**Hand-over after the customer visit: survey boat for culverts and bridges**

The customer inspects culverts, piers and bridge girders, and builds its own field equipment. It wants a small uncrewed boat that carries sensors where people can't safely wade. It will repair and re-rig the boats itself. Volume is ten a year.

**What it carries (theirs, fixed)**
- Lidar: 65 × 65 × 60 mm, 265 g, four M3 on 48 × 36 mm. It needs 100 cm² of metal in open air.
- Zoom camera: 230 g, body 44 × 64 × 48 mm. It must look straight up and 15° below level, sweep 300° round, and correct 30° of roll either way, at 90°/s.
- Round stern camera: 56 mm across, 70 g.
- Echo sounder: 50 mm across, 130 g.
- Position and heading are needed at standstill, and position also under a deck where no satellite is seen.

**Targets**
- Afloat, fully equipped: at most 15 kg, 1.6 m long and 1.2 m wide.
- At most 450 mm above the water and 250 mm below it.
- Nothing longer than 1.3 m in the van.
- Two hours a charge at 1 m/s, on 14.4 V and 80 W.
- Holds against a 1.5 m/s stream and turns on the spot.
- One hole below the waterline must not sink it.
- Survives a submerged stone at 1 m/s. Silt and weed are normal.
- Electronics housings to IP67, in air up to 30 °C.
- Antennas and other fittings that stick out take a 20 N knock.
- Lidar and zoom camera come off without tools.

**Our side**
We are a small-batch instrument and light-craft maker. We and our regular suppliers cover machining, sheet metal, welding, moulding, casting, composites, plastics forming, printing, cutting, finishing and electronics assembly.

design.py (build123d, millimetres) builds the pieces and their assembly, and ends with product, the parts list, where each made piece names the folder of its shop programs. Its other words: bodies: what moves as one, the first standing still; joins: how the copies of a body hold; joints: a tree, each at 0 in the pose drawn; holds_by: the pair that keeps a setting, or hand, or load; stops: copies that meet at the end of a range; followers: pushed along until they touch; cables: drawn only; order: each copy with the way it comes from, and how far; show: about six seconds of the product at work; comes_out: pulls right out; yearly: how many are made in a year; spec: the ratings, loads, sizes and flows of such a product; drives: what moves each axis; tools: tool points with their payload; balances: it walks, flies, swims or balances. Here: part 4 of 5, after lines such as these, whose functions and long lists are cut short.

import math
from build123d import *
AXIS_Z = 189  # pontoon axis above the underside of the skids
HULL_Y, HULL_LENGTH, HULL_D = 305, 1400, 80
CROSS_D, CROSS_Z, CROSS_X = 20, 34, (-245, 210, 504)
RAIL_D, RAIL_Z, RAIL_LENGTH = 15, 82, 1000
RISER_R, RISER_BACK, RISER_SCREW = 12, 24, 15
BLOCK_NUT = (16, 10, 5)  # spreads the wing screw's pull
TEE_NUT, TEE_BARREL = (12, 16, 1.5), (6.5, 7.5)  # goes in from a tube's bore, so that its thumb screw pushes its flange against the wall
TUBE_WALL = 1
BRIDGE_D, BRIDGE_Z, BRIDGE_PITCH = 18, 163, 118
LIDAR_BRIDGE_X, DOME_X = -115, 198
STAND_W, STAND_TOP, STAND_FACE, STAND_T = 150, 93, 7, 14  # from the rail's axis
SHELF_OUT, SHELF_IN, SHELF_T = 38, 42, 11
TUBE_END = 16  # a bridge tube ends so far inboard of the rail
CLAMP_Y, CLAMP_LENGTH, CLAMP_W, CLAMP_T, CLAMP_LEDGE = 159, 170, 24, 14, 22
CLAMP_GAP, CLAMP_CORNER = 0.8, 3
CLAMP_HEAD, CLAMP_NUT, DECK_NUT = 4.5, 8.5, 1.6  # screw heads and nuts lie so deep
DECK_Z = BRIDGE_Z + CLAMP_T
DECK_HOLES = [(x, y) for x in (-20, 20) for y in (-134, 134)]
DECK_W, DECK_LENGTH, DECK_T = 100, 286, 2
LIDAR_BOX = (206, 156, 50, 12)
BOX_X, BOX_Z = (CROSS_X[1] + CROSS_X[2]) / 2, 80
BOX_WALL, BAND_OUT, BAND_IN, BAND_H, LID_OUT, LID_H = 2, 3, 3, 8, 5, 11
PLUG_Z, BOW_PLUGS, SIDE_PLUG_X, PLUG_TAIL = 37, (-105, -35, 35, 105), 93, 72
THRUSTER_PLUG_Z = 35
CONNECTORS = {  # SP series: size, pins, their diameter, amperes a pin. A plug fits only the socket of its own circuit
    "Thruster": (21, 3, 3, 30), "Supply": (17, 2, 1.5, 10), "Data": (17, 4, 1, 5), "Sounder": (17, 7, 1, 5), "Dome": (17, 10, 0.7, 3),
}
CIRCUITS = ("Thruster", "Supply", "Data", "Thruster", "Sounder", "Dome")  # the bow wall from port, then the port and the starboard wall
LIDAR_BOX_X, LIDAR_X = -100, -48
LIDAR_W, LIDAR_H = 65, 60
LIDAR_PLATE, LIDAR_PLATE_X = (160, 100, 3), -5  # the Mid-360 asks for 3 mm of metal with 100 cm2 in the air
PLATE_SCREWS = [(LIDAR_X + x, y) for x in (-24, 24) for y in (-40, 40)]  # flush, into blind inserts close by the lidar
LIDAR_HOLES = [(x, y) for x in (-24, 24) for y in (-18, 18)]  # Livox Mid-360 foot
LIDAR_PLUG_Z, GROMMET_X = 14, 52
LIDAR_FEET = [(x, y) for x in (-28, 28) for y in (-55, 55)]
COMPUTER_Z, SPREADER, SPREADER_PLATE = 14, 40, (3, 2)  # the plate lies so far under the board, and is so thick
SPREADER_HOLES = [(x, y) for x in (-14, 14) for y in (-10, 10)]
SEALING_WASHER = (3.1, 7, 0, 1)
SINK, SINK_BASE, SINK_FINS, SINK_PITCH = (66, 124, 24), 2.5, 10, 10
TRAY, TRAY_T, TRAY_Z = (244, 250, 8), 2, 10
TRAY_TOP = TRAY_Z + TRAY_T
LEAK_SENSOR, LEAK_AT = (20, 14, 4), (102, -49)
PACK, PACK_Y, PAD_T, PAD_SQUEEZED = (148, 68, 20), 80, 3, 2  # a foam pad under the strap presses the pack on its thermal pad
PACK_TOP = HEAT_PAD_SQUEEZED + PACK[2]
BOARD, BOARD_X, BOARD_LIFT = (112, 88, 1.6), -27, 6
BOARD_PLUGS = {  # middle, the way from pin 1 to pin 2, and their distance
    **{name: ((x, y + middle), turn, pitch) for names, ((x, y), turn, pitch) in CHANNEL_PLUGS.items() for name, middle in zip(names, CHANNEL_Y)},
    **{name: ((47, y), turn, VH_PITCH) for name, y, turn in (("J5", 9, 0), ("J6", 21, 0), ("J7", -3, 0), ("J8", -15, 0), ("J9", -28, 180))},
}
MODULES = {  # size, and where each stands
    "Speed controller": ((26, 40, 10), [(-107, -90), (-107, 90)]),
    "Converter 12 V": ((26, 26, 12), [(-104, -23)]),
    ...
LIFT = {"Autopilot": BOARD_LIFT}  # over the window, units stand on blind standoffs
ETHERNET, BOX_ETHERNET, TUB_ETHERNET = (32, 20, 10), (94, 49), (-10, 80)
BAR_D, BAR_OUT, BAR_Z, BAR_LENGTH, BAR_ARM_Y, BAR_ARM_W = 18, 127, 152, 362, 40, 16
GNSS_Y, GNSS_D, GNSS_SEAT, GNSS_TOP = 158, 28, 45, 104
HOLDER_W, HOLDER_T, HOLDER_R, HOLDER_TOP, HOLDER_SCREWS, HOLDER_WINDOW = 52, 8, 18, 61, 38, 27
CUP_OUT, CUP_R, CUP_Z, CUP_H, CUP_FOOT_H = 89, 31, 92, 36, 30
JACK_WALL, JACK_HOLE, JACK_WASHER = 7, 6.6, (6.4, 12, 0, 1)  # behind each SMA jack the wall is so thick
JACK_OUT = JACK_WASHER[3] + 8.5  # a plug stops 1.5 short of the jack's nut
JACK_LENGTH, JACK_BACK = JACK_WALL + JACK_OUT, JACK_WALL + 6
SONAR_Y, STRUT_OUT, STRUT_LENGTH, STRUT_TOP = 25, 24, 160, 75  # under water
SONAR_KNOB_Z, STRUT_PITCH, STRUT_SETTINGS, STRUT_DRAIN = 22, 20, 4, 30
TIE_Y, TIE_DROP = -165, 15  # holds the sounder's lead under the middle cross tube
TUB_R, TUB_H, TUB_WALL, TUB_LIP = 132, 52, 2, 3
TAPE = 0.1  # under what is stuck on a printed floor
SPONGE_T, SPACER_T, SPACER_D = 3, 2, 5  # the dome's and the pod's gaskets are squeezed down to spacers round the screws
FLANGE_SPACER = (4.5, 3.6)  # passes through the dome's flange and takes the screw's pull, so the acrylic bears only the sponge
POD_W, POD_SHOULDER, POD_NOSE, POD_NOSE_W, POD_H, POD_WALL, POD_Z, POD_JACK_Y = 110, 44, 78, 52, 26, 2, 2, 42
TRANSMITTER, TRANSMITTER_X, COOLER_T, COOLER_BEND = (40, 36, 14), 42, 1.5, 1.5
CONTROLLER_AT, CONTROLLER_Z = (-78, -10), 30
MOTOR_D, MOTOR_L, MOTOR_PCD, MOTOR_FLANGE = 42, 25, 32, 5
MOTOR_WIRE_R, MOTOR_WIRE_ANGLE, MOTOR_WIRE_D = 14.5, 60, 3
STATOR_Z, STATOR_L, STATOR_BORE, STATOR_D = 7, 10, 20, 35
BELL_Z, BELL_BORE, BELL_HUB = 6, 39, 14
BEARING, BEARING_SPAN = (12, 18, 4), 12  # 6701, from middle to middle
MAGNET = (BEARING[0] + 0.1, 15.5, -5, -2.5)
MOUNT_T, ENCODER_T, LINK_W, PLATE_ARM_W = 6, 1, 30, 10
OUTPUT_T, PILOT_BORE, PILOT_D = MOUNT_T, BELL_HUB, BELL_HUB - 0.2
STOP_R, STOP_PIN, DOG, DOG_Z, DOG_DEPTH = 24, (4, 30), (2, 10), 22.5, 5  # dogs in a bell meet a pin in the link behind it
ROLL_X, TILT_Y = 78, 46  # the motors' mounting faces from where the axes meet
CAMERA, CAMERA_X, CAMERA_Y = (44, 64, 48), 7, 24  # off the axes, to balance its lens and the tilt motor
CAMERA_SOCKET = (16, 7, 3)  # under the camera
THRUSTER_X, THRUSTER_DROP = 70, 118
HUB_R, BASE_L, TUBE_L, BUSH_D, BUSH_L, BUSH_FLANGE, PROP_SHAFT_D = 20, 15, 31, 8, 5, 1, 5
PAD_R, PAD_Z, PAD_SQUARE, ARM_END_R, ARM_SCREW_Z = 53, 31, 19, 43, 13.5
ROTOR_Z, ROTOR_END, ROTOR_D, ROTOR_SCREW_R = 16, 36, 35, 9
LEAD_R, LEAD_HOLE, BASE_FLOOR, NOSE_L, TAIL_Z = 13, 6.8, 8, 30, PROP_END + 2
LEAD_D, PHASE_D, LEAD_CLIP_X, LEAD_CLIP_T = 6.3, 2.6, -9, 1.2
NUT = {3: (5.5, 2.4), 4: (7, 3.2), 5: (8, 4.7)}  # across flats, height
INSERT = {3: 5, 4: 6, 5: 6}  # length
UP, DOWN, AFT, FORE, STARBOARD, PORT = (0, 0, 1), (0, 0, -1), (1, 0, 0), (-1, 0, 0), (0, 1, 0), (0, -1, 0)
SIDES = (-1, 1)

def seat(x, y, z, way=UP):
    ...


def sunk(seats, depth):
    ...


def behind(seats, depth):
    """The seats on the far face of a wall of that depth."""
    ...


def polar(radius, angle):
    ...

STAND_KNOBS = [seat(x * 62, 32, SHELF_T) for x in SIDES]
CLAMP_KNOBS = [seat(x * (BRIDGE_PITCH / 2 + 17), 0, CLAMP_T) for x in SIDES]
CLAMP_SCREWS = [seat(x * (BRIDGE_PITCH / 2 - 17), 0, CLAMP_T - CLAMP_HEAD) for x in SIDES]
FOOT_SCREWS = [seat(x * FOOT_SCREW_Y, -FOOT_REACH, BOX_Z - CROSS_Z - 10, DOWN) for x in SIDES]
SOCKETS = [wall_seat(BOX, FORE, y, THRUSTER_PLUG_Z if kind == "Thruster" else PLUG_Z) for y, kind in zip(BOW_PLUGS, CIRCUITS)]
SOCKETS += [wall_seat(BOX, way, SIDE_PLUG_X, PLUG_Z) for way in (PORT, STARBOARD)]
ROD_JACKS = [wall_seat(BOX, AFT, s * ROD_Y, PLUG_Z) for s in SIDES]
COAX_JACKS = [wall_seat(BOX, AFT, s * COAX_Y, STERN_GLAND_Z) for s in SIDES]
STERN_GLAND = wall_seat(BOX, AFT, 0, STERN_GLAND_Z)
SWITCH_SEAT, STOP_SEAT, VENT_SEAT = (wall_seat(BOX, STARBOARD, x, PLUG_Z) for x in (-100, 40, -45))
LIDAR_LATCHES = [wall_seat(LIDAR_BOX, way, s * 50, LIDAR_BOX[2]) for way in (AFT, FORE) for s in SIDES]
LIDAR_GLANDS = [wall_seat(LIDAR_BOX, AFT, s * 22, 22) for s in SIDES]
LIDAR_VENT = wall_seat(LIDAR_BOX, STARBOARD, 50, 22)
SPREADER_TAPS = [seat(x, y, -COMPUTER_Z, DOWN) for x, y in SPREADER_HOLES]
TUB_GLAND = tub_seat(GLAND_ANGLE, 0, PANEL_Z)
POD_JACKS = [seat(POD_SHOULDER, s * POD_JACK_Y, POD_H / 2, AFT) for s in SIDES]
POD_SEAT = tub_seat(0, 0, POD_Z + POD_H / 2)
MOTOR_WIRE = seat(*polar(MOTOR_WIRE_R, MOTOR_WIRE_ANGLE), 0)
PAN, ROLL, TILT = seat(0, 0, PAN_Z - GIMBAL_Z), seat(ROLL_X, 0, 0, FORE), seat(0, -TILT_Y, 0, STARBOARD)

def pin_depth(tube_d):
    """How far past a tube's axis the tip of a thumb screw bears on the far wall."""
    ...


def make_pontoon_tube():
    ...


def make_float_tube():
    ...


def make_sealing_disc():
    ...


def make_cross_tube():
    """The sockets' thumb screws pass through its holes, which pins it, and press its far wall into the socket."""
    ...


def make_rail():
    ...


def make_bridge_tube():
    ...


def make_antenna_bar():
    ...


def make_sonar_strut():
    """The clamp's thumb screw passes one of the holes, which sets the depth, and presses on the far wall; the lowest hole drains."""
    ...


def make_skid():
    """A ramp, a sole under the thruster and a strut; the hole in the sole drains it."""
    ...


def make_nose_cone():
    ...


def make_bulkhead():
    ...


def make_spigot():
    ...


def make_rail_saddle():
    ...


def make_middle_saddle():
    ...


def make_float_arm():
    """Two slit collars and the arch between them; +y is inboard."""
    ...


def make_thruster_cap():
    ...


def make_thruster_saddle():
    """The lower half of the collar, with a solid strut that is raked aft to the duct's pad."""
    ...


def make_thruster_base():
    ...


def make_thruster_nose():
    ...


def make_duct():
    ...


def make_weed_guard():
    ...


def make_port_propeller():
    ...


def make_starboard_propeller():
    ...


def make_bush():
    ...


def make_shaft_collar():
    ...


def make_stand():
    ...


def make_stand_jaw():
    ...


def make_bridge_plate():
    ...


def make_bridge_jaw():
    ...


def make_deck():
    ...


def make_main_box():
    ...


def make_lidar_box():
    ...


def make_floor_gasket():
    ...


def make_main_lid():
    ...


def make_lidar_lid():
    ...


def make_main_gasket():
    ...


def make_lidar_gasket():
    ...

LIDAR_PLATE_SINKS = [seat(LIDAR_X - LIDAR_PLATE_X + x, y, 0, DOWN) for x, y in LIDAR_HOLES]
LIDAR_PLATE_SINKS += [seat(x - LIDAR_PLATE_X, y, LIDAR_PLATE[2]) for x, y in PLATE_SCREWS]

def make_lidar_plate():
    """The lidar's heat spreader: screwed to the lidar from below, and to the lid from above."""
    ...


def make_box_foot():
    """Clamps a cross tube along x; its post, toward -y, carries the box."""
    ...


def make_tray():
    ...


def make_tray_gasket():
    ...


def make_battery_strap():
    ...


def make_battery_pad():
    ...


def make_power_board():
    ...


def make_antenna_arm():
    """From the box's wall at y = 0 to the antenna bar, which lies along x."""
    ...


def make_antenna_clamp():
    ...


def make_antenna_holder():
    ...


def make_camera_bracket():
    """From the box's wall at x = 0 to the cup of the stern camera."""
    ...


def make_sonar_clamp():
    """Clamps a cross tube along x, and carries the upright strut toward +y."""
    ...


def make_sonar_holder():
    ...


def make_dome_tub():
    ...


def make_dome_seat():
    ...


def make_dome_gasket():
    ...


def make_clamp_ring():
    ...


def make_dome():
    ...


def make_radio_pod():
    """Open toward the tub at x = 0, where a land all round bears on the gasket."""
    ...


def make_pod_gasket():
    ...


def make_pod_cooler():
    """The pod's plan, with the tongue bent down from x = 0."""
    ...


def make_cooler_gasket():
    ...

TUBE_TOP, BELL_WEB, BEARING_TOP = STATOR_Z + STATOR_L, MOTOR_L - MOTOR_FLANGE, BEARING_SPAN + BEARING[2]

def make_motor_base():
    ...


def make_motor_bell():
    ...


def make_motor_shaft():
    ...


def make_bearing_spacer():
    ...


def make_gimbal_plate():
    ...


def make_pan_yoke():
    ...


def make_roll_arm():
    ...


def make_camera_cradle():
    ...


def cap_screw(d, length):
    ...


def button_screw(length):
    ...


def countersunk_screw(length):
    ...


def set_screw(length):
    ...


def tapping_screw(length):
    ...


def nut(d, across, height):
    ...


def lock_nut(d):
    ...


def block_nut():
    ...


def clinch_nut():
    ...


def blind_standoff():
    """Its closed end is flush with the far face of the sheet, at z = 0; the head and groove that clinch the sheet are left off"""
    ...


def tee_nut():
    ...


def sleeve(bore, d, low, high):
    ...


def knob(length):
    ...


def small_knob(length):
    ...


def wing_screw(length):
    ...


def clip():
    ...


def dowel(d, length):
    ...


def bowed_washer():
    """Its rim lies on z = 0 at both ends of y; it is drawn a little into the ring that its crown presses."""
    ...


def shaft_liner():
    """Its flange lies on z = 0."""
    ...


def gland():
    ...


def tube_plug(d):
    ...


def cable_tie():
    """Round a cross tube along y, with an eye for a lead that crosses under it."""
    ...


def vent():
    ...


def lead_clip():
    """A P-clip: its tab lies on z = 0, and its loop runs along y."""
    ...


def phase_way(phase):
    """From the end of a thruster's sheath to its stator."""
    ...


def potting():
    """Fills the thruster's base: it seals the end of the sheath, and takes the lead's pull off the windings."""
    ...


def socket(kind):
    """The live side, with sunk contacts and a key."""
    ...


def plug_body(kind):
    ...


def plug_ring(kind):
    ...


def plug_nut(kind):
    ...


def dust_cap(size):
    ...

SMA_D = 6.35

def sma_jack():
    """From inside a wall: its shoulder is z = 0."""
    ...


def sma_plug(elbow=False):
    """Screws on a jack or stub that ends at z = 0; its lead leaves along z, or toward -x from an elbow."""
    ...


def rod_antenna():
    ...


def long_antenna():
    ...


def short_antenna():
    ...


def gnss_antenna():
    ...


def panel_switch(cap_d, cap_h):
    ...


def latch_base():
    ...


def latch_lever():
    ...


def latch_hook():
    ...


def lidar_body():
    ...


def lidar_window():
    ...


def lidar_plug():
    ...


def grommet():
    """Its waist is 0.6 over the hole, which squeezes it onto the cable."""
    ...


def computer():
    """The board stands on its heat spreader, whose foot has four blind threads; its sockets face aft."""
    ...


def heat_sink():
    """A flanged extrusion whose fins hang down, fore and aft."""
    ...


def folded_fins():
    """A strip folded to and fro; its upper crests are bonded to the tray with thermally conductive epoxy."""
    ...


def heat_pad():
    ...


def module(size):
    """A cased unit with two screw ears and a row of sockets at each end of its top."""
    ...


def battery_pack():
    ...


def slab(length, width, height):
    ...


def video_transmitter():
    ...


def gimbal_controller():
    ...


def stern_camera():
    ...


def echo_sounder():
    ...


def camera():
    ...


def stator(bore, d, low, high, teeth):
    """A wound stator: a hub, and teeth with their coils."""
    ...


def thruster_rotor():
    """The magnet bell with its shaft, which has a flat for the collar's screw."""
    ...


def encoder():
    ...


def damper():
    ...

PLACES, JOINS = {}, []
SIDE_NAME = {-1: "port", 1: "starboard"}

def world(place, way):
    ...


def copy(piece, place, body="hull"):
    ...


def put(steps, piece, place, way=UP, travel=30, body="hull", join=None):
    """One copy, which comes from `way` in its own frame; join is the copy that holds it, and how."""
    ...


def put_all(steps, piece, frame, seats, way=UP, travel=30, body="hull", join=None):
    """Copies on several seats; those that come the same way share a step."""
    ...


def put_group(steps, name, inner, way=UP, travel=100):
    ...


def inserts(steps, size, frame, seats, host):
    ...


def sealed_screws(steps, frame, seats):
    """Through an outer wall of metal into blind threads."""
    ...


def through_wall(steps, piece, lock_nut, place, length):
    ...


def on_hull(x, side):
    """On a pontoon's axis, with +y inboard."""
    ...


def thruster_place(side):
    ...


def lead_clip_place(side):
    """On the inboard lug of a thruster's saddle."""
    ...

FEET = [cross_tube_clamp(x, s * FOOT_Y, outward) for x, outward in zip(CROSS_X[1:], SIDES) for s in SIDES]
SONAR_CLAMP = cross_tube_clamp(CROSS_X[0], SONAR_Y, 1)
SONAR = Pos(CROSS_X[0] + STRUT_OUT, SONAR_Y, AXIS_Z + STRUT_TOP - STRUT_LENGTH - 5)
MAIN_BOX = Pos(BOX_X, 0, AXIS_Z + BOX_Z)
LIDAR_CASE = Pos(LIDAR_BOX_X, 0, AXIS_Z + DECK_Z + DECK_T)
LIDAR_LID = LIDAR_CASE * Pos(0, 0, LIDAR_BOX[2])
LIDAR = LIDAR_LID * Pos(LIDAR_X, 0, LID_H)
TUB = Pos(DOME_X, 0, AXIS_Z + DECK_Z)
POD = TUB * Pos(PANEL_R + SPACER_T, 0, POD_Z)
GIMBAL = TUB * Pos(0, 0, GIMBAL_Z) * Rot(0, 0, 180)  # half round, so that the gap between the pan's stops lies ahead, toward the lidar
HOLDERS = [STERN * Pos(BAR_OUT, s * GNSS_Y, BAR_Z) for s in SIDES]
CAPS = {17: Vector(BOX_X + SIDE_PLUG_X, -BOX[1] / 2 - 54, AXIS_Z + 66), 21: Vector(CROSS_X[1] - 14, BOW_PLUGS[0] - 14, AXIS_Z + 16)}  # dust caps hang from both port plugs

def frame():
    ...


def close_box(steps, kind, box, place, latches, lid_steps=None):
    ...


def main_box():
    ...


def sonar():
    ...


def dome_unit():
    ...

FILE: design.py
def lidar_unit():
    steps, lid = [], []
    box = put(steps, "Lidar box", LIDAR_CASE)
    feet = [seat(x, y, 0, DOWN) for x, y in LIDAR_FEET]
    inserts(steps, 4, LIDAR_CASE, feet, box)
    for s in LIDAR_GLANDS:
        through_wall(steps, "Gland", "Lock nut M12", LIDAR_CASE * s, 8)
    through_wall(steps, "Vent", "Lock nut M12", LIDAR_CASE * LIDAR_VENT, 8)
    put(steps, "Floor gasket", LIDAR_CASE * Pos(0, 0, SPACER_T - SPONGE_T), DOWN, 10)
    deck = put(steps, "Deck", Pos(LIDAR_BRIDGE_X, 0, AXIS_Z + DECK_Z), DOWN)
    put(steps, "Heat sink", LIDAR_CASE * Pos(0, 0, -DECK_T), DOWN)  # on thermal paste
    put_all(steps, "Screw M4x10", LIDAR_CASE, sunk(feet, -DECK_T - SINK_BASE))
    put(steps, "Computer", LIDAR_CASE * Pos(0, 0, COMPUTER_Z), travel=50)  # on thermal paste
    sealed_screws(steps, LIDAR_CASE, [seat(x, y, -DECK_T, DOWN) for x, y in SPREADER_HOLES])
    cover = put(lid, "Lidar lid", LIDAR_LID)
    inserts(lid, 3, LIDAR_LID, [seat(x, y, LID_H - LIDAR_PLATE[2]) for x, y in PLATE_SCREWS], cover)
    put(lid, "Grommet", LIDAR_LID * Pos(GROMMET_X, 0, LID_H), travel=8, join=(cover, "snap"))
    plate, sensor = LIDAR_LID * Pos(LIDAR_PLATE_X, 0, LID_H - LIDAR_PLATE[2]), []
    put(sensor, "Lidar plate", plate)
    sensor.append({"put": [copy("Lidar", LIDAR), copy("Lidar window", LIDAR)], "from": UP, "travel": 20})
    put_all(sensor, "Countersunk screw M3x8", plate, LIDAR_PLATE_SINKS[:len(LIDAR_HOLES)], travel=10)
    put_group(lid, "lidar on its plate", sensor, UP, 20)
    put_all(lid, "Countersunk screw M3x8", plate, LIDAR_PLATE_SINKS[len(LIDAR_HOLES):], travel=10)
    put(lid, "Lidar plug", LIDAR * seat(LIDAR_W / 2 + 14, 0, LIDAR_PLUG_Z, AFT), travel=12)  # wired on once its lead is through the grommet
    close_box(steps, "Lidar", LIDAR_BOX, LIDAR_CASE, LIDAR_LATCHES, lid)
    return steps


def bridge(order, x, rails, name, payload):
    """Two stands and two tubes with a payload clamped on; then the jaws hold it to the rails. It lifts off again after four thumb screws."""
    steps, stands = [], [on_hull(x, s) * Pos(0, 0, RAIL_Z) for s in SIDES]
    port = put(steps, "Stand", stands[0])
    tubes = [put(steps, "Bridge tube", seat(x + s * BRIDGE_PITCH / 2, TUBE_END - HULL_Y, AXIS_Z + BRIDGE_Z, STARBOARD), travel=45, join=(port, "glue")) for s in SIDES]
    starboard = put(steps, "Stand", stands[1], PORT, 45)
    JOINS.extend([t, starboard, "glue"] for t in tubes)
    for s in SIDES:
        place = Pos(x, s * CLAMP_Y, AXIS_Z + BRIDGE_Z) * Rot(0, 0, 90 + 90 * s)
        plate = put(steps, "Bridge plate", place)
        put(steps, "Bridge jaw", place * Rot(0, 180, 0))
        JOINS.extend([plate, t, "clamp"] for t in tubes)
        knobs = place if name == "lidar" else place * Rot(0, 180, 0)
        put_all(steps, "Nut M5", knobs, sunk(behind(CLAMP_KNOBS, 2 * CLAMP_T), CLAMP_NUT), travel=12)
        put_all(steps, "Screw M4x20", place, CLAMP_SCREWS)
        put_all(steps, "Knob M5x25", knobs, CLAMP_KNOBS)
    put_group(steps, f"{name} unit", payload, UP, 20)
    deck = Pos(x, 0, AXIS_Z + DECK_Z)
    under = [seat(u, v, CLAMP_GAP / 2 + DECK_NUT - CLAMP_T, DOWN) for u, v in DECK_HOLES]
    if name == "lidar":
        put_all(steps, "Knob M4x20", deck, [seat(u, v, DECK_T) for u, v in DECK_HOLES])
        put_all(steps, "Lock nut M4", deck, under, travel=10)
    else:
        put_all(steps, "Screw M4x18", deck, under)
    put_group(order, f"{name} bridge", steps, UP, 120)
    for s, place in zip(SIDES, stands):
        jaw = []
        lower = put(jaw, "Stand jaw", place)
        JOINS.append([lower, rails[s], "clamp"])
        inserts(jaw, 5, place, behind(STAND_KNOBS, 2 * SHELF_T), lower)
        label = f"{name} {SIDE_NAME[s]} jaw"  # goes under the rail behind the stand, and slides forward into the hooks
        order += [{"group": label, "steps": jaw}, {"put": ["@" + label], "path": [(STAND_W + 2, 0, 0), (0, 0, -SHELF_T), (0, s * 100, 0)]}]
        put_all(order, "Knob M5x25", place, STAND_KNOBS, travel=26)


ORDER, RAILS = frame()
put_group(ORDER, "sonar", sonar(), DOWN, STRUT_LENGTH)
put(ORDER, "Knob M5x25", SONAR_CLAMP * seat(0, STRUT_OUT - pin_depth(RAIL_D) + 25, SONAR_KNOB_Z, STARBOARD), travel=27)
put_group(ORDER, "main box", main_box(), UP, 60)
for foot in FEET:
    put_all(ORDER, "Screw M4x16", foot, FOOT_SCREWS, travel=70)
for socket_seat, circuit in zip(SOCKETS, CIRCUITS):
    plug = MAIN_BOX * socket_seat
    ORDER.append({"put": [copy(f"{circuit} {part}", plug) for part in ("plug", "plug ring", "plug nut")], "from": world(plug, UP), "travel": 18})
for cap_size, cap_at in CAPS.items():
    put(ORDER, f"Dust cap {cap_size}", Pos(cap_at), DOWN, 10)
bridge(ORDER, DOME_X, RAILS, "dome", dome_unit())
bridge(ORDER, LIDAR_BRIDGE_X, RAILS, "lidar", lidar_unit())


# ---------------------------------------------------------------- cables
# Rails
#   Two pack rails, 14.4 V, 20 A each (J1, J2). They meet only through diodes, so neither pack can charge the other. On each, a shunt and a divider give
#     current and voltage to one of the autopilot's two battery inputs (J10, J11), for the low-battery warning and the return home.
#   Two thruster rails, 14.4 V, 11 A at full thrust and 14 A peak: a 20 A fuse (F1, F2) and a relay (K1, K2) to J3 and J4. Both coils hang on the main switch (J5) and the stop button (J6).
#   Switched rail, 14 V, 5 A: from the fuller pack through fuse F3 and the main switch, to both converters (J7, J8).
#   Charger, 16.8 V, 4 A: two pins of the sounder socket, J9, fuse F4 and a diode to each pack, which leaves those pins dead without the charger.
#   12 V, 5 A: lidar box, dome and echo sounder, through their sockets. 5 V, 3 A: the autopilot, which feeds its receivers, the radios and the main box's Ethernet switch.
# Motors and sensors
#   Each thruster: a speed controller that limits its supply to 15 A and its winding to 18 A and cuts out at a stall, a 3 x 16 AWG lead (14 A rms a phase at peak) through an outer bow socket with 30 A pins;
#     pulse-width signal from the autopilot. No brake or encoder.
#   Gimbal motors and encoders: the gimbal controller, through the hollow shafts. Camera: one lead to that controller for 12 V and its inertial sensor, and one for Ethernet.
#   Ethernet: the main box's switch joins the autopilot, the stern camera (which it feeds), the computer (data socket) and the dome's switch (dome socket),
#     which joins the camera and the video transmitter. The lidar has the computer's second port and 12 V, by its M12 lead. Computer: 12 V through the supply socket.
#   Echo sounder: 12 V and a serial line through the port socket. Dome: 12 V on doubled pins, Ethernet and the gimbal's serial line through the starboard socket.
#   Leak sensor, satellite receiver, radios: the autopilot's serial inputs. A thermistor in each pack: its analogue inputs; it eases the thrust from 55 C, before a pack's protection trips.
# Signal leads and the converters' outputs have their cores in one sheath, and are drawn as one cable each
CABLES = []


def lead(d, finish, corners, radius=None):
    """A cable that runs straight from corner to corner and is rounded at each. A body's name among the corners holds those that follow."""
    body, points = "hull", []
    for corner in corners:
        if isinstance(corner, str):
            body = corner
        else:
            points.append((body, Vector(corner)))
    legs = [b - a for (_, a), (_, b) in zip(points, points[1:])]
    reach = [0, *((radius or 5 * d) * math.tan(math.radians(a.get_angle(b)) / 2) for a, b in zip(legs, legs[1:])), 0]
    room = [min(1, 0.97 * leg.length / max(a + b, 0.01)) for leg, a, b in zip(legs, reach, reach[1:])]
    through = [(*points[0], legs[0])]
    for k, (body, corner) in enumerate(points[1:-1]):
        run = reach[k + 1] * min(room[k], room[k + 1])
        for point, way in ((corner - legs[k].normalized() * run, legs[k]), (corner + legs[k + 1].normalized() * run, legs[k + 1])):
            if (point - through[-1][1]).length > 0.2:
                through.append((body, point, way))
    through.append((*points[-1], legs[-1]))
    CABLES.append({"d": d, "finish": finish, "through": [[b, [round(v, 2) for v in p], [round(v, 4) for v in w.normalized()]] for b, p, w in through]})


def at(place, *points):
    return [(place * Pos(*p)).position for p in points]


def axial(place, *heights):
    return at(place, *[(0, 0, z) for z in heights])


def terminal(piece, x, y, k=0):
    """A socket on top of a unit in the main box."""
    size, places = MODULES[piece]
    return places[k][0] + x * (size[0] / 2 - 4.5), places[k][1] + y, TRAY_TOP + LIFT.get(piece, 0) + size[2] - 1


def port(x, y):
    """A socket on top of the main box's Ethernet switch."""
    return BOX_ETHERNET[0] + x, BOX_ETHERNET[1] + y, TRAY_TOP + ETHERNET[2]


def pad(name, pin):
    """Pin 1 (-1), pin 2 (1) or the middle (0) of a plug on the power board."""
    (x, y), turn, pitch = BOARD_PLUGS[name]
    u, v = polar(pin * pitch / 2, turn)
    return BOARD_X + x + u, y + v, TRAY_TOP + BOARD_LIFT + BOARD[2]


def hop(d, finish, start, end, height):
    """Up from one terminal in the main box, across, and down to another."""
    lead(d, finish, at(MAIN_BOX, start, (*start[:2], height), (*end[:2], height), end), 4 * d)


def to_wall(d, finish, start, place, depth, height=None, run=25):
    """Up from a terminal in the main box to the back of a fitting in its wall."""
    lead(d, finish, at(MAIN_BOX, start, (*start[:2], height or place.position.Z)) + axial(MAIN_BOX * place, -depth - run, -depth), 4 * d)


BLACK_LEAD, RED_LEAD, WHITE_LEAD, BLUE_LEAD, COAX = "black rubber", "red plastic", "white plastic", "#1f66e0 plastic", "#e3b4a4 plastic"
CORES = {-1: BLACK_LEAD, 1: RED_LEAD}
PHASES = {-1: BLUE_LEAD, 0: "yellow plastic", 1: "green plastic"}
PLUGS = [MAIN_BOX * s for s in SOCKETS]
HULL = Pos(0, 0, AXIS_Z)
CELL_PITCH = (PACK[0] - PACK[2]) / 7

for k, s in enumerate(SIDES):
    # outside: thruster, lidar box, satellite antenna
    clip_x, clip_y, _ = (lead_clip_place(s) * Pos(LEAD_CLIP_X, 0, LEAD_D / 2 + LEAD_CLIP_T)).position
    lead(LEAD_D, BLACK_LEAD, at(thruster_place(s), (0, LEAD_R, BASE_FLOOR), (0, LEAD_R, clip_x - THRUSTER_X + PAD_Z))
         + at(HULL, (clip_x, clip_y, -40), (clip_x, clip_y, 40), (-70, s * 200, 75), (-50, s * 125, 110)) + axial(PLUGS[3 * k], PLUG_TAIL + 110, PLUG_TAIL), 22)
    gland_seat = LIDAR_CASE * LIDAR_GLANDS[k]
    lead(6, BLACK_LEAD, axial(PLUGS[1 + k], PLUG_TAIL, PLUG_TAIL + 103) + axial(gland_seat, 45, -20)
         + at(LIDAR_CASE, (64, s * 18, COMPUTER_Z + 9), (50, s * 18, COMPUTER_Z + 9)), 22)
    lead(2.5, COAX, axial(MAIN_BOX * COAX_JACKS[k], JACK_OUT + 14, 58) + at(HOLDERS[k], (-72, -s * 40, 22), (-55, 0, HOLDER_WINDOW), (-10, 0, HOLDER_WINDOW)), 25)
    # the thruster's three phases, at the stator and at the speed controller
    for phase, finish in PHASES.items():
        lead(PHASE_D, finish, at(thruster_place(s), *phase_way(phase)))
        to_wall(PHASE_D, finish, terminal("Speed controller", 1, s * 13 + 3 * phase, k), SOCKETS[3 * k] * Pos(-3 * phase, 0, 0), 13, run=7)
    # minus and plus: pack, speed controller, converter
    for pin, finish in CORES.items():
        hop(3.2, finish, ((pin / 2 - 2) * CELL_PITCH, s * (PACK_Y + 24), TRAY_TOP + PACK_TOP - 1), pad(f"J{1 + k}", pin), 56)
        hop(3.2, finish, pad(f"J{3 + k}", pin), terminal("Speed controller", 1, -s * (10 + 3.5 * pin), k), 53 + 2 * pin)
        hop(2, finish, pad(f"J{8 - k}", pin), terminal(("Converter 12 V", "Converter 5 V")[k], 1, s * 6.5 + 1.5 * pin), 59 + 1.2 * pin)
    # signal and aerial leads
    hop(2, WHITE_LEAD, pad(f"J{10 + k}", 0), terminal("Autopilot", -1, -13 + 12 * k), 48)
    hop(1.2, WHITE_LEAD, (1.5 * CELL_PITCH, s * (PACK_Y - 24), TRAY_TOP + PACK_TOP - 1), terminal("Autopilot", -1, s * 23), 43)
    hop(1.6, WHITE_LEAD, terminal("Autopilot", -1, s * 20), terminal("Speed controller", -1, -s * 12, k), 63)
    to_wall(2, COAX, terminal("Satellite receiver", -1, s * 20), COAX_JACKS[k], JACK_BACK, run=10)
    radio = ("Telemetry radio", "Control receiver")[k]
    to_wall(2, COAX, terminal(radio, -1, -s * 4), ROD_JACKS[k], JACK_BACK, run=10)
    hop(1.6, WHITE_LEAD, terminal("Autopilot", 1, s * 20), terminal(radio, -1, -s * 12), 46)
    # in the radio pod
    lead(1.2, COAX, at(POD, (TRANSMITTER_X - TRANSMITTER[0] / 2, s * 8, 10), (12, s * 8, 10), (12, s * POD_JACK_Y, POD_H / 2)) + axial(POD * POD_JACKS[k], -JACK_BACK))

# main switch, stop button and the charger's pins
for pin, finish in CORES.items():
    to_wall(2, RED_LEAD, pad("J5", pin), SWITCH_SEAT * Pos(0, 2.5 * pin, 0), 19, 57 + 1.2 * pin)
    to_wall(1.6, RED_LEAD, pad("J6", pin), STOP_SEAT * Pos(-2.5 * pin, 0, 0), 19, 44, run=10)
    to_wall(2, finish, pad("J9", pin), SOCKETS[4] * Pos(1.5 * pin, 4, 0), 13, 50 + 1.2 * pin, run=10)
hop(2, RED_LEAD, terminal("Converter 5 V", 1, -4), terminal("Autopilot", -1, 6), 50)
hop(1.6, WHITE_LEAD, terminal("Autopilot", 1, 0), terminal("Satellite receiver", -1, 8), 42)
to_wall(2.5, RED_LEAD, terminal("Converter 12 V", 1, -1), SOCKETS[1], 13, run=11)
for k, y in ((4, 0), (5, 7)):
    to_wall(2.5, RED_LEAD, terminal("Converter 12 V", -1, y), SOCKETS[k] * Pos(4, 0, 0), 13, 60)
    to_wall(1.6, WHITE_LEAD, terminal("Autopilot", 1, 24 * k - 108), SOCKETS[k] * Pos(-4, 0, 0), 13, 44, run=12)
hop(2.5, BLUE_LEAD, terminal("Autopilot", 1, 6), port(-4, -5), 54)
to_wall(3, BLUE_LEAD, port(-12, 3), SOCKETS[2], 13, 61)
to_wall(3, BLUE_LEAD, port(4, 5), SOCKETS[5] * Pos(0, 4, 0), 13, 48, run=16)
hop(1.2, WHITE_LEAD, (*LEAK_AT, BOX_WALL + TAPE + LEAK_SENSOR[2]), terminal("Autopilot", 1, -16), 41)
lead(3.5, BLACK_LEAD, axial(MAIN_BOX * STERN_GLAND, CUP_OUT - CUP_R + 3, -26) + at(MAIN_BOX, (*port(12, -5)[:2], 48), port(12, -5)), 14)
# lidar, with a loop in its box that lets the lid be laid aside; echo sounder; dome
lead(4.5, BLACK_LEAD, at(LIDAR, (LIDAR_W / 2 + 50, 0, LIDAR_PLUG_Z), (GROMMET_X - LIDAR_X - 8.4, 0, LIDAR_PLUG_Z), (GROMMET_X - LIDAR_X, 0, LIDAR_PLUG_Z - 8.4))
     + at(LIDAR_CASE, (GROMMET_X, 0, 36), (-70, 0, 36), (-70, 52, 36), (82, 52, 40), (82, 0, 27), (50, 0, COMPUTER_Z + 9)), 15.5)
lead(6, BLACK_LEAD, axial(PLUGS[4], PLUG_TAIL, PLUG_TAIL + 32) + at(HULL, (425, -250, 45), (370, -205, 12), (290, TIE_Y, CROSS_Z - TIE_DROP), (-170, TIE_Y, CROSS_Z - TIE_DROP))
     + at(SONAR, (0, -110, 105), (0, -18, 105), (0, -18, 0)), 45)
TUB_SWITCH, SWITCH_END, SWITCH_SIDE = TUB * Pos(*TUB_ETHERNET, TUB_WALL + TAPE + ETHERNET[2] / 2), ETHERNET[0] / 2, -ETHERNET[1] / 2
lead(6, BLACK_LEAD, axial(PLUGS[5], PLUG_TAIL, PLUG_TAIL + 45) + at(HULL, (385, 245, 125)) + axial(TUB * TUB_GLAND, 65, -34) + at(TUB_SWITCH, (38, 0, 0), (SWITCH_END, 0, 0)), 35)
lead(3.5, BLACK_LEAD, at(TUB_SWITCH, (-SWITCH_END, 0, 0), (-36, 0, 0))
     + at(TUB, (CONTROLLER_AT[0], 55, CONTROLLER_Z + 5), (CONTROLLER_AT[0], CONTROLLER_AT[1] + 23, CONTROLLER_Z + 5)), 20)
lead(4.5, WHITE_LEAD, at(TUB_SWITCH, (10, SWITCH_SIDE, 0), (10, -42, 0)) + axial(TUB * POD_SEAT, -45, SPACER_T + 7) + at(POD, (TRANSMITTER_X - TRANSMITTER[0] / 2, 0, 9)), 25)

# gimbal: the leads to the further joints pass side by side through the shafts, round the camera's Ethernet lead, and fill 29% of the liners' bore.
# They are finely stranded, and end in plugs of 1 mm pitch, which pass the liners one after another
PHASE_WIRE, SIGNAL_LEAD, ETHERNET_LEAD, BUNDLE_R = 0.9, 1.6, 2.5, 2.4
JOINT_LEADS = [*((PHASE_WIRE, finish) for finish in PHASES.values()), (SIGNAL_LEAD, WHITE_LEAD)]
HARNESS = 2 * JOINT_LEADS + [(SIGNAL_LEAD, BLACK_LEAD), (ETHERNET_LEAD, BLUE_LEAD)]  # roll joint, tilt joint, the camera's supply and its Ethernet
LEAD_GAP, GIMBAL_BEND, BEHIND = 0.2, 8, 21


def from_controller(y, x_end, y_end):
    x, low = CONTROLLER_AT[0] + 23, 6
    return at(TUB, (x, y, CONTROLLER_Z + 5), (x + 12, y, CONTROLLER_Z + 5), (x + 20, y, low), (x_end, y_end, low))


def through_motor(joint, offset, fixed, moving, head):
    return [fixed, *at(GIMBAL * joint, (*offset, -BEHIND)), moving, *at(GIMBAL * joint, (*offset, MOTOR_L + OUTPUT_T + head))]


def into_joint(joint, k):
    """Leads 0 to 2 are the phases, which pass the sleeve to the stator; lead 3 ends on the encoder's socket."""
    if k < 3:
        return axial(GIMBAL * joint * MOTOR_WIRE * Pos(*polar(0.55, 120 * k)), -BEHIND, STATOR_Z)
    return axial(GIMBAL * joint * Pos(-11.5, 0), -BEHIND, -MOUNT_T - ENCODER_T - 3)


def into_camera(offset, x):
    """Out of the tilt shaft, down between cradle and camera, and up into the camera's socket."""
    head, socket_y, under = 5, CAMERA_Y + 12 - CAMERA[1] / 2, -CAMERA[2] / 2 - CAMERA_SOCKET[2]
    gap = MOTOR_L + OUTPUT_T - TILT_Y + head
    return [*through_motor(TILT, offset, "roll link", "camera link", head), *at(GIMBAL, (x, gap, under - 9), (x, socket_y + 2, under - 9), (x, socket_y + 2, under))]


for k, (lead_d, finish) in enumerate(JOINT_LEADS):
    foot, end = into_joint(PAN, k)
    lead(lead_d, finish, from_controller((PHASE_WIRE + LEAD_GAP) * k - 23.2 if k < 3 else -19.5, foot.X - DOME_X, foot.Y) + [end], GIMBAL_BEND)
for k, (lead_d, finish) in enumerate(HARNESS):
    offset, apart = polar(BUNDLE_R if k < 9 else 0, 40 * k), sum(d + LEAD_GAP for d, _ in HARNESS[:k]) + lead_d / 2 - 7
    way = from_controller(apart - 11, *(-v for v in offset)) if k < 9 else at(TUB_SWITCH, (-6, SWITCH_SIDE, 0), (-6, -40, 0)) + at(TUB, (0, 0, 6))
    way += ["pan link", *at(GIMBAL * PAN, (*offset, MOTOR_L + OUTPUT_T + 11)), *at(GIMBAL, (42, 25 + apart, -68), (ROLL_X + 18, 25 + apart, -40))]
    if k < 4:
        way += into_joint(ROLL, k)
    else:
        way += through_motor(ROLL, offset, "pan link", "roll link", 8)
        way += at(GIMBAL, (39, -26, 20 + apart), (26, -TILT_Y - 20, 19 + apart))
        way += into_joint(TILT, k - 4) if k < 8 else into_camera(offset, CAMERA_X + (4 if k == 8 else -4))
    lead(lead_d, finish, way, GIMBAL_BEND)

# the dust caps' cords, the tether of a thumb screw on the lidar's bridge, and the lanyard along the stern cross tube
CORD = "#7f9a3c plastic"
for s in SIDES:
    lead(1.2, CORD, [Vector(CAPS[17].X + s * 3, CAPS[17].Y, AXIS_Z + BOX_Z + PLUG_Z - 12), CAPS[17] + Vector(s * 10, 0, 12), CAPS[17]], 20)
lead(1.2, CORD, [Vector(CAPS[21].X, BOW_PLUGS[0], AXIS_Z + BOX_Z + THRUSTER_PLUG_Z - 15), CAPS[21] + Vector(0, 0, 50), CAPS[21]], 40)
lead(1.5, "#c9b458 plastic", at(Pos(LIDAR_BRIDGE_X, -CLAMP_Y - CLAMP_W / 2, AXIS_Z + BRIDGE_Z), (CLAMP_KNOBS[0].position.X, 2.5, CLAMP_T + 3), (-60, -4, CLAMP_T + 3), (-25, -3, 9),
                                (10, -4, -4), (34, -6, -8), (40, 0, -8)), 12)
lead(5, "#efe6c8 plastic", at(HULL, (496, -HULL_Y - RISER_R, 66), (496, -338, 64), (540, -335, 52), (540, -270, 58), (536, -215, 32), (545, -150, 26), (550, -118, 34),
                              (545, -70, 54), (488, -62, 54), (480, -25, 20), (520, 15, 14), (548, 95, 16), (548, 140, 30), (525, 215, 80), (470, 275, 100), (470, HULL_Y - RAIL_D / 2, RAIL_Z)), 30)


def copies(name, piece):
    return [place * piece for place in PLACES[name]]


if __name__ == "__main__":
    assembly = Compound(children=[
        *copies("Pontoon tube", make_pontoon_tube()),  # Pontoon tube
        *copies("Spigot", make_spigot()),  # Spigot
        *copies("Sealing disc", make_sealing_disc()),  # Sealing disc
        *copies("Nose cone", make_nose_cone()),  # Nose cone
        *copies("Bulkhead", make_bulkhead()),  # Bulkhead
        *copies("Rail saddle", make_rail_saddle()),  # Rail saddle
        *copies("Insert M5", sleeve(5, 6, -INSERT[5], 0)),  # Insert M5
        *copies("Block nut M5", block_nut()),  # Block nut M5
        *copies("Tee nut M5", tee_nut()),  # Tee nut M5
        *copies("Lock nut M4", lock_nut(4)),  # Lock nut M4
        *copies("Screw M4x20", cap_screw(4, 20)),  # Screw M4x20
        *copies("Float arm", make_float_arm()),  # Float arm
        *copies("Middle saddle", make_middle_saddle()),  # Middle saddle
        *copies("Float tube", make_float_tube()),  # Float tube
        *copies("Thruster base", make_thruster_base()),  # Thruster base
        *copies("Bush", make_bush()),  # Bush
        *copies("Thruster stator", stator(12.1, 27, ROTOR_Z, TUBE_L - 2, 9)),  # Thruster stator
        *copies("Potting", potting()),  # Potting
        *copies("Thruster rotor", thruster_rotor()),  # Thruster rotor
        *copies("Shaft collar", make_shaft_collar()),  # Shaft collar
        *copies("Set screw M3x4", set_screw(4)),  # Set screw M3x4

        *copies("Port propeller", make_port_propeller()),  # Port propeller
        *copies("Countersunk screw M3x6", countersunk_screw(6)),  # Countersunk screw M3x6
        *copies("Thruster nose", make_thruster_nose()),  # Thruster nose
        *copies("Tapping screw 13", tapping_screw(13)),  # Tapping screw 13
        *copies("Duct", make_duct()),  # Duct
        *copies("Insert M3", sleeve(3, 4, -INSERT[3], 0)),  # Insert M3
        *copies("Weed guard", make_weed_guard()),  # Weed guard
        *copies("Tapping screw 16", tapping_screw(16)),  # Tapping screw 16
        *copies("Thruster saddle", make_thruster_saddle()),  # Thruster saddle
        *copies("Lead clip", lead_clip()),  # Lead clip
        *copies("Screw M3x12", cap_screw(3, 12)),  # Screw M3x12
        *copies("Thruster cap", make_thruster_cap()),  # Thruster cap
        *copies("Starboard propeller", make_starboard_propeller()),  # Starboard propeller
        *copies("Cross tube", make_cross_tube()),  # Cross tube
        *copies("Skid", make_skid()),  # Skid
        *copies("Screw M4x30", cap_screw(4, 30)),  # Screw M4x30
        *copies("Box foot", make_box_foot()),  # Box foot
        *copies("Nut M5", nut(5, *NUT[5])),  # Nut M5
        *copies("Knob M5x20", knob(20)),  # Knob M5x20
        *copies("Sonar clamp", make_sonar_clamp()),  # Sonar clamp
        *copies("Cable tie", cable_tie()),  # Cable tie
        *copies("Knob M5x30", knob(30)),  # Knob M5x30
        *copies("Rail", make_rail()),  # Rail
        *copies("Tube plug 15", tube_plug(RAIL_D)),  # Tube plug 15
        *copies("Wing screw", wing_screw(25)),  # Wing screw
        *copies("Sonar holder", make_sonar_holder()),  # Sonar holder
        *copies("Sonar strut", make_sonar_strut()),  # Sonar strut
        *copies("Echo sounder", echo_sounder()),  # Echo sounder
        *copies("Screw M3x10", cap_screw(3, 10)),  # Screw M3x10
        *copies("Main box", make_main_box()),  # Main box
        *copies("Insert M4", sleeve(4, 5, -INSERT[4], 0)),  # Insert M4
        *copies("Leak sensor", slab(*LEAK_SENSOR)),  # Leak sensor
        *copies("Tray", make_tray()),  # Tray
        *copies("Tray gasket", make_tray_gasket()),  # Tray gasket
        *copies("Tray fins", folded_fins()),  # Tray fins
        *copies("Clinch nut M3", clinch_nut()),  # Clinch nut M3
        *copies("Button screw M3x8", button_screw(8)),  # Button screw M3x8
        *copies("Thruster socket", socket("Thruster")),  # Thruster socket
        *copies("Supply socket", socket("Supply")),  # Supply socket
        *copies("Data socket", socket("Data")),  # Data socket
        *copies("Sounder socket", socket("Sounder")),  # Sounder socket
        *copies("Dome socket", socket("Dome")),  # Dome socket
        *copies("Socket nut M17", nut(17, 21, 5)),  # Socket nut M17
        *copies("Socket nut M21", nut(21, 25, 5)),  # Socket nut M21
        *copies("Antenna jack", sma_jack()),  # Antenna jack
        *copies("Jack washer", sleeve(*JACK_WASHER)),  # Jack washer
        *copies("Jack nut", nut(SMA_D, 8, 2)),  # Jack nut
        *copies("Gland", gland()),  # Gland
        *copies("Lock nut M12", nut(12, 15, 4)),  # Lock nut M12
        *copies("Vent", vent()),  # Vent
        *copies("Stop button", panel_switch(24, 16)),  # Stop button
        *copies("Lock nut M16", nut(16, 19, 3)),  # Lock nut M16
        *copies("Speed controller", module(MODULES["Speed controller"][0])),  # Speed controller
        *copies("Button screw M3x6", button_screw(6)),  # Button screw M3x6
        *copies("Converter 12 V", module(MODULES["Converter 12 V"][0])),  # Converter 12 V
        *copies("Converter 5 V", module(MODULES["Converter 5 V"][0])),  # Converter 5 V
        *copies("Autopilot", module(MODULES["Autopilot"][0])),  # Autopilot
        *copies("Satellite receiver", module(MODULES["Satellite receiver"][0])),  # Satellite receiver
        *copies("Telemetry radio", module(MODULES["Telemetry radio"][0])),  # Telemetry radio
        *copies("Control receiver", module(MODULES["Control receiver"][0])),  # Control receiver
        *copies("Ethernet switch", slab(*ETHERNET)),  # Ethernet switch
        *copies("Main switch", panel_switch(13, 7)),  # Main switch
        *copies("Blind standoff", blind_standoff()),  # Blind standoff
        *copies("Power board", make_power_board()),  # Power board
        *copies("Button screw M3x12", button_screw(12)),  # Button screw M3x12
        *copies("Battery pad", make_battery_pad()),  # Battery pad
        *copies("Battery pack", battery_pack()),  # Battery pack
        *copies("Battery strap", make_battery_strap()),  # Battery strap
        *copies("Main gasket", make_main_gasket()),  # Main gasket
        *copies("Main lid", make_main_lid()),  # Main lid
        *copies("Latch base", latch_base()),  # Latch base
        *copies("Latch lever", latch_lever()),  # Latch lever
        *copies("Latch hook", latch_hook()),  # Latch hook
        *copies("Tapping screw 9.5", tapping_screw(9.5)),  # Tapping screw 9.5
        *copies("Rod antenna", rod_antenna()),  # Rod antenna
        *copies("Straight plug", sma_plug()),  # Straight plug
        *copies("Camera bracket", make_camera_bracket()),  # Camera bracket
        *copies("Stern camera", stern_camera()),  # Stern camera
        *copies("Antenna arm", make_antenna_arm()),  # Antenna arm
        *copies("Antenna bar", make_antenna_bar()),  # Antenna bar
        *copies("Tube plug 18", tube_plug(BAR_D)),  # Tube plug 18
        *copies("Antenna clamp", make_antenna_clamp()),  # Antenna clamp
        *copies("Antenna holder", make_antenna_holder()),  # Antenna holder
        *copies("Screw M3x14", cap_screw(3, 14)),  # Screw M3x14
        *copies("Satellite antenna", gnss_antenna()),  # Satellite antenna
        *copies("Elbow plug", sma_plug(elbow=True)),  # Elbow plug
        *copies("Set screw M3x8", set_screw(8)),  # Set screw M3x8
        *copies("Screw M4x16", cap_screw(4, 16)),  # Screw M4x16
        *copies("Thruster plug", plug_body("Thruster")),  # Thruster plug
        *copies("Thruster plug ring", plug_ring("Thruster")),  # Thruster plug ring
        *copies("Thruster plug nut", plug_nut("Thruster")),  # Thruster plug nut
        *copies("Supply plug", plug_body("Supply")),  # Supply plug
        *copies("Supply plug ring", plug_ring("Supply")),  # Supply plug ring
        *copies("Supply plug nut", plug_nut("Supply")),  # Supply plug nut
        *copies("Data plug", plug_body("Data")),  # Data plug
        *copies("Data plug ring", plug_ring("Data")),  # Data plug ring
        *copies("Data plug nut", plug_nut("Data")),  # Data plug nut
        *copies("Sounder plug", plug_body("Sounder")),  # Sounder plug
        *copies("Sounder plug ring", plug_ring("Sounder")),  # Sounder plug ring
        *copies("Sounder plug nut", plug_nut("Sounder")),  # Sounder plug nut
        *copies("Dome plug", plug_body("Dome")),  # Dome plug
        *copies("Dome plug ring", plug_ring("Dome")),  # Dome plug ring
        *copies("Dome plug nut", plug_nut("Dome")),  # Dome plug nut
        *copies("Dust cap 17", dust_cap(17)),  # Dust cap 17
        *copies("Dust cap 21", dust_cap(21)),  # Dust cap 21
        *copies("Dome tub", make_dome_tub()),  # Dome tub
        *copies("Dome seat", make_dome_seat()),  # Dome seat
        *copies("Gimbal controller", gimbal_controller()),  # Gimbal controller
        *copies("Desiccant", slab(10, 44, 76)),  # Desiccant
        *copies("Damper", damper()),  # Damper
        *copies("Gimbal plate", make_gimbal_plate()),  # Gimbal plate
        *copies("Motor base", make_motor_base()),  # Motor base
        *copies("Bearing outer ring", sleeve(14.8, BEARING[1], 0, BEARING[2])),  # Bearing outer ring
        *copies("Bearing inner ring", sleeve(BEARING[0], 14.4, 0, BEARING[2])),  # Bearing inner ring
        *copies("Bearing spacer", make_bearing_spacer()),  # Bearing spacer
        *copies("Lead sleeve", sleeve(2.2, MOTOR_WIRE_D - 0.05, -MOUNT_T - ENCODER_T, MOTOR_FLANGE)),  # Lead sleeve
        *copies("Gimbal stator", stator(STATOR_BORE, STATOR_D, STATOR_Z, TUBE_TOP, 12)),  # Gimbal stator
        *copies("Motor bell", make_motor_bell()),  # Motor bell
        *copies("Motor shaft", make_motor_shaft()),  # Motor shaft
        *copies("Gimbal rotor", sleeve(STATOR_D + 0.8, BELL_BORE - 0.1, STATOR_Z, TUBE_TOP)),  # Gimbal rotor
        *copies("Dog", dowel(*DOG)),  # Dog
        *copies("Stop pin", dowel(*STOP_PIN)),  # Stop pin
        *copies("Preload washer", bowed_washer()),  # Preload washer
        *copies("Clip", clip()),  # Clip
        *copies("Encoder magnet", sleeve(*MAGNET)),  # Encoder magnet
        *copies("Shaft liner", shaft_liner()),  # Shaft liner
        *copies("Encoder board", encoder()),  # Encoder board
        *copies("Pan yoke", make_pan_yoke()),  # Pan yoke
        *copies("Countersunk screw M3x10", countersunk_screw(10)),  # Countersunk screw M3x10
        *copies("Countersunk screw M3x8", countersunk_screw(8)),  # Countersunk screw M3x8
        *copies("Roll arm", make_roll_arm()),  # Roll arm
        *copies("Camera cradle", make_camera_cradle()),  # Camera cradle
        *copies("Camera", camera()),  # Camera
        *copies("Button screw M3x10", button_screw(10)),  # Button screw M3x10
        *copies("Radio pod", make_radio_pod()),  # Radio pod
        *copies("Pod cooler", make_pod_cooler()),  # Pod cooler
        *copies("Video transmitter", video_transmitter()),  # Video transmitter
        *copies("Cooler gasket", make_cooler_gasket()),  # Cooler gasket
        *copies("Pod gasket", make_pod_gasket()),  # Pod gasket
        *copies("Gasket spacer", sleeve(3.2, SPACER_D, 0, SPACER_T)),  # Gasket spacer
        *copies("Dome gasket", make_dome_gasket()),  # Dome gasket
        *copies("Flange spacer", sleeve(3.2, FLANGE_SPACER[0], 0, FLANGE_SPACER[1])),  # Flange spacer
        *copies("Dome", make_dome()),  # Dome
        *copies("Clamp ring", make_clamp_ring()),  # Clamp ring
        *copies("Short antenna", short_antenna()),  # Short antenna
        *copies("Long antenna", long_antenna()),  # Long antenna
        *copies("Stand", make_stand()),  # Stand
        *copies("Bridge tube", make_bridge_tube()),  # Bridge tube
        *copies("Bridge plate", make_bridge_plate()),  # Bridge plate
        *copies("Bridge jaw", make_bridge_jaw()),  # Bridge jaw
        *copies("Knob M5x25", knob(25)),  # Knob M5x25
        *copies("Screw M4x18", cap_screw(4, 18)),  # Screw M4x18
        *copies("Knob M4x20", small_knob(20)),  # Knob M4x20
        *copies("Stand jaw", make_stand_jaw()),  # Stand jaw
        *copies("Lidar box", make_lidar_box()),  # Lidar box
        *copies("Computer", computer()),  # Computer
        *copies("Lidar lid", make_lidar_lid()),  # Lidar lid
        *copies("Grommet", grommet()),  # Grommet
        *copies("Lidar plate", make_lidar_plate()),  # Lidar plate
        *copies("Lidar", lidar_body()),  # Lidar
        *copies("Lidar window", lidar_window()),  # Lidar window
        *copies("Sealing washer", sleeve(*SEALING_WASHER)),  # Sealing washer
        *copies("Lidar plug", lidar_plug()),  # Lidar plug
        *copies("Lidar gasket", make_lidar_gasket()),  # Lidar gasket
        *copies("Deck", make_deck()),  # Deck
        *copies("Floor gasket", make_floor_gasket()),  # Floor gasket
        *copies("Heat sink", heat_sink()),  # Heat sink
        *copies("Thermal pad", heat_pad()),  # Thermal pad
        *copies("Screw M4x10", cap_screw(4, 10)),  # Screw M4x10
        *copies("Screw M3x8", cap_screw(3, 8)),  # Screw M3x8
    ])


def made(material, finish, *names):
    return {name: {"folder": name.lower().replace(" ", "_"), "material": material, "finish": finish} for name in names}


def unit(what, finish, grams, *threads, **more):
    return {"bought": what, "finish": finish, "grams": grams, **({"threads": list(threads)} if threads else {}), **more}


def thread(male, d, pitch, start, end):
    start, end = ((0, 0, z) if isinstance(z, (int, float)) else z for z in (start, end))
    return {"male": male, "d": d, "pitch": pitch, "from": list(start), "to": list(end)}


def tapped(seats, depth):
    return [thread(False, 3, 0.5, tuple(s.position), tuple(e.position)) for s, e in zip(seats, sunk(seats, depth))]


def connector(kind):
    """The socket and the three parts of the plug of one circuit."""
    size, pins, _, amps = CONNECTORS[kind]
    plug = f"SP{size} circular cable plug, {pins} pins, keyed, IP68, {amps} A a pin, for 6 to 10 mm cable"
    grams, coupling = {17: (10, 12, 4), 21: (16, 18, 5)}[size], size + 3
    return {f"{kind} socket": unit(f"SP{size} circular panel socket, {pins} pins, keyed, IP68, {amps} A a pin", BLACK, grams[0],
                                   thread(True, size, 1, 0, -13), thread(True, coupling, 1.5, 14, 25)),
            f"{kind} plug": unit(plug, BLACK, grams[1]),
            f"{kind} plug ring": unit(plug, BLUE, grams[2], thread(False, coupling, 1.5, 16, 25)),
            f"{kind} plug nut": unit(plug, BLUE, grams[2])}


def hinge(name, on, moves, place, limits=None):
    return {"name": name, "type": "hinge", "on": on, "moves": moves, "at": tuple(place.position), "axis": world(place, UP), **({"range": limits} if limits else {})}


BLACK, BLUE = "#26282b plastic", "#1f66e0 plastic"
LATCH = "stainless over-centre toggle latch, 50 x 21, 14 mm draw"
THRUSTER_MOTOR = "flooded brushless outrunner motor 14.4 V 200 W, 350 rpm/V, 0.45 N m peak"
GIMBAL_MOTOR = "frameless brushless gimbal motor 3510, 12 V 1 A, 0.12 N m peak"
MID_360 = "Livox Mid-360 lidar, 12 V 6.5 W"
THIN_BEARING = "ball bearing 6701 ZZ, 12 x 18 x 4"
SMA_SOCKET = thread(False, SMA_D, 0.7, 3.5, 8.5)

product = {
    "name": "Boat-type survey drone",
    "yearly": 10,
    "pieces": {
        **made("ASA", BLACK, "Pontoon tube", "Float tube"),
        **made("ABS", BLACK, "Bulkhead", "Spigot"),
        **made("ABS", "white plastic", "Sealing disc"),
        **made("foam", BLACK, "Battery pad"),
        **made("aluminium 6063-T6", "#2b2d31 anodised", "Cross tube", "Bridge tube", "Antenna bar", "Sonar strut"),
        **made("aluminium 7075-T6", "#2b2d31 anodised", "Rail"),
        **made("aluminium 6061-T6", "#2b2d31 anodised", "Skid"),
        **made("ASA", BLACK, "Rail saddle", "Middle saddle", "Float arm", "Thruster cap", "Thruster saddle", "Thruster base", "Thruster nose", "Duct",
               "Weed guard", "Stand", "Stand jaw", "Bridge plate", "Box foot", "Antenna arm", "Antenna clamp", "Camera bracket", "Sonar clamp",
               "Sonar holder"),
        **made("ASA", "#5d6168 plastic", "Antenna holder"),
        **made("ASA", "#9aa0ab plastic", "Camera cradle"),
        **made("ASA", "white paint", "Main box", "Main lid"),  # keeps the sun's heat off the packs
        **made("ASA", "#2e3033 paint", "Lidar box", "Lidar lid", "Dome tub", "Radio pod"),
        **made("resin", BLACK, "Nose cone"),
        **made("resin", "#1f4f9e plastic", "Port propeller", "Starboard propeller"),
        **made("phenolic laminate", "#6b4a2b plastic", "Bush"),  # a fine-weave bearing grade that runs in water
        **made("acetal (POM)", BLACK, "Bridge jaw"),
        **made("stainless steel 316", "stainless steel", "Shaft collar"),
        **made("aluminium 7075-T6", "aluminium", "Motor shaft"),
        **made("aluminium 6061-T6", "aluminium", "Motor base", "Motor bell", "Bearing spacer"),
        **made("aluminium 5052-H32", "aluminium", "Battery strap", "Clamp ring", "Gimbal plate", "Pan yoke", "Roll arm"),
        **made("aluminium 5052-H32", "#2b2d31 anodised", "Deck", "Lidar plate", "Pod cooler", "Tray"),
        **made("foam", "dark grey rubber", "Main gasket", "Lidar gasket", "Dome gasket", "Pod gasket", "Floor gasket", "Cooler gasket", "Tray gasket"),  # closed-cell EPDM sponge
        **made("ABS", "#3a3d42 plastic", "Dome seat"),
        **made("acrylic", "clear", "Dome"),
        **made("FR4", "green", "Power board"),
        **{f"Screw {size}": {"bought": f"ISO4762 {size}", "finish": "stainless steel"} for size in ("M3x8", "M3x10", "M3x12", "M3x14", "M4x10", "M4x16", "M4x18", "M4x20", "M4x30")},
        **{f"Button screw M3x{n}": {"bought": f"ISO7380 M3x{n}", "finish": "stainless steel"} for n in (6, 8, 10, 12)},
        **{f"Countersunk screw M3x{n}": {"bought": f"ISO10642 M3x{n}", "finish": "stainless steel"} for n in (6, 10)},
        "Countersunk screw M3x8": {"bought": "ISO10642 M3x8", "material": "stainless steel 304", "finish": "black stainless steel"},
        **{f"Set screw M3x{n}": {"bought": f"ISO4026 M3x{n}", "finish": "stainless steel"} for n in (4, 8)},
        **{f"Tapping screw {n}": {"bought": f"TAPPING 2.9x{n}", "finish": "stainless steel"} for n in (9.5, 13, 16)},
        "Lock nut M4": {"bought": "ISO10511 M4", "finish": "stainless steel"},
        "Nut M5": {"bought": "ISO4032 M5", "finish": "stainless steel"},
        **{f"Insert M{d}": {"bought": f"INSERT M{d}x{n}"} for d, n in INSERT.items()},
        "Clip": unit("crescent retaining ring for a 12 mm shaft, stainless", "stainless steel", 0.4),
        "Dog": {"bought": "ISO2338 {}x{}".format(*DOG), "finish": "stainless steel"},
        "Stop pin": {"bought": "ISO2338 {}x{}".format(*STOP_PIN), "finish": "stainless steel"},
        "Preload washer": unit("bowed spring washer 12.2 x 14.4 x 0.15, stainless, 1.5 free", "stainless steel", 0.05, flexible=True),
        "Bearing outer ring": unit(THIN_BEARING, "steel", 1.8),
        "Bearing inner ring": unit(THIN_BEARING, "steel", 1.3),
        "Shaft liner": unit("flanged nylon cable bush 9 x 8 x 5 with a rounded mouth", "white plastic", 0.2),
        "Gland": {"bought": "GLAND M12", "finish": BLACK},
        **{f"Knob M5x{n}": unit(f"knurled thumb screw M5 x {n}, stainless stud", BLACK, 8, thread(True, 5, 0.8, 0, -n)) for n in (20, 25, 30)},
        "Wing screw": unit("wing screw M5 x 25, stainless stud", BLACK, 14, thread(True, 5, 0.8, 0, -25)),
        "Knob M4x20": unit("knurled thumb screw M4 x 20, stainless stud", "#5d6168 plastic", 4, thread(True, 4, 0.7, 0, -20)),
        **{f"Tube plug {d}": unit(f"rubber end plug for tube {d} x {TUBE_WALL}", "black rubber", 1, material="rubber EPDM") for d in (RAIL_D, BAR_D)},
        "Block nut M5": unit("stainless slot nut M5, 16 x 10 x 5", "stainless steel", 5, thread(False, 5, 0.8, 0, -BLOCK_NUT[2])),
        "Tee nut M5": unit("stainless slab-base tee nut M5, base 16 x 12 x 1.5, barrel 6.5 x 6", "stainless steel", 2.7, thread(False, 5, 0.8, 0, TEE_BARREL[1])),
        "Gasket spacer": unit("nylon spacer 5 x 3.2 x 2", "white plastic", 0.03),
        "Flange spacer": unit("brass spacer 4.5 x 3.2 x 3.6", "brass", 0.25),
        "Sealing washer": unit("bonded sealing washer M3", "stainless steel", 0.2),
        "Cable tie": unit("nylon cable tie with an eye", BLACK, 1),
        "Lead clip": unit("nylon P-clip for 6.3 mm cable", BLACK, 0.6),
        "Potting": unit("polyurethane potting compound", "black rubber", 5),
        "Lead sleeve": unit("nylon sleeve 3 x 2.2 x 12", "white plastic", 0.1),
        "Clinch nut M3": {"bought": "CLINCH M3", "finish": "stainless steel"},
        "Blind standoff": unit("blind self-clinching standoff M3 x 8, aluminium", "aluminium", 0.4, *tapped([seat(0, 0, TRAY_T + BOARD_LIFT)], 5.5)),
        "Lock nut M12": unit("nylon lock nut M12 x 1.5", BLACK, 1, thread(False, 12, 1.5, 0, 4)),
        "Lock nut M16": unit("panel nut M16 x 1", "stainless steel", 2, thread(False, 16, 1, 0, 3)),
        "Vent": unit("membrane vent plug M12, IP67", BLACK, 3, thread(True, 12, 1.5, 0, -8)),
        **{name: piece for kind in CONNECTORS for name, piece in connector(kind).items()},
        **{f"Socket nut M{size}": unit(f"panel nut M{size} x 1", BLACK, 2, thread(False, size, 1, 0, 5)) for size in CAPS},
        **{f"Dust cap {size}": unit(f"SP{size} dust cap on its cord", BLACK, 4) for size in CAPS},
        "Antenna jack": unit("long SMA bulkhead jack with O-ring in an 11 mm flange, IP67", "brass", 4.5, thread(True, SMA_D, 0.7, 0, JACK_LENGTH)),
        "Jack washer": unit("stainless washer 6.4 x 12 x 1", "stainless steel", 0.6),
        "Jack nut": unit("SMA nut 1/4-36", "brass", 0.5, thread(False, SMA_D, 0.7, 0, 2)),
        "Straight plug": unit("SMA crimp plug", "brass", 3, thread(False, SMA_D, 0.7, -5, 0)),
        "Elbow plug": unit("SMA right-angle crimp plug", "brass", 4, thread(False, SMA_D, 0.7, -5, 0)),
        "Rod antenna": unit("rod antenna, SMA, with elbow", BLACK, 18, SMA_SOCKET),
        "Long antenna": unit("whip antenna 170 mm, SMA, with elbow", "#4a4f57 plastic", 15, SMA_SOCKET),
        "Short antenna": unit("whip antenna 80 mm, SMA, with elbow", BLACK, 9, SMA_SOCKET),
        "Satellite antenna": unit("helical GNSS antenna 28 x 59", "#18191b plastic", 22, thread(True, SMA_D, 0.7, GNSS_SEAT - 7, GNSS_SEAT)),
        "Main switch": unit("latching main switch 16 mm, IP67, 24 V 10 A", "stainless steel", 14, thread(True, 16, 1, 0, -12)),
        "Stop button": unit("emergency stop button 16 mm, IP67, 24 V 3 A", "#c0281e plastic", 16, thread(True, 16, 1, 0, -12)),
        **{f"Latch {part}": unit(LATCH, "stainless steel", grams) for part, grams in (("base", 4), ("lever", 3), ("hook", 4))},
        "Lidar": unit(MID_360, "#d5d9de paint", 235, thread(True, 12, 1, (LIDAR_W / 2 + 6, 0, LIDAR_PLUG_Z), (LIDAR_W / 2 + 14, 0, LIDAR_PLUG_Z)),
                      *tapped([seat(x, y, 0, DOWN) for x, y in LIDAR_HOLES], 5.5)),
        "Lidar window": unit(MID_360, "#14433f plastic", 30),
        "Lidar plug": unit("M12 cable plug, 12 pins, field-wired", BLACK, 18, thread(False, 12, 1, -8, 0)),
        "Grommet": unit("sealing grommet for a 9 mm hole and 4.5 mm cable", "black rubber", 1, material="rubber EPDM"),
        "Computer": unit("single-board computer on its heat spreader, with two Ethernet ports, 12 V 15 W", "dark grey paint", 175, *tapped(SPREADER_TAPS, 7)),
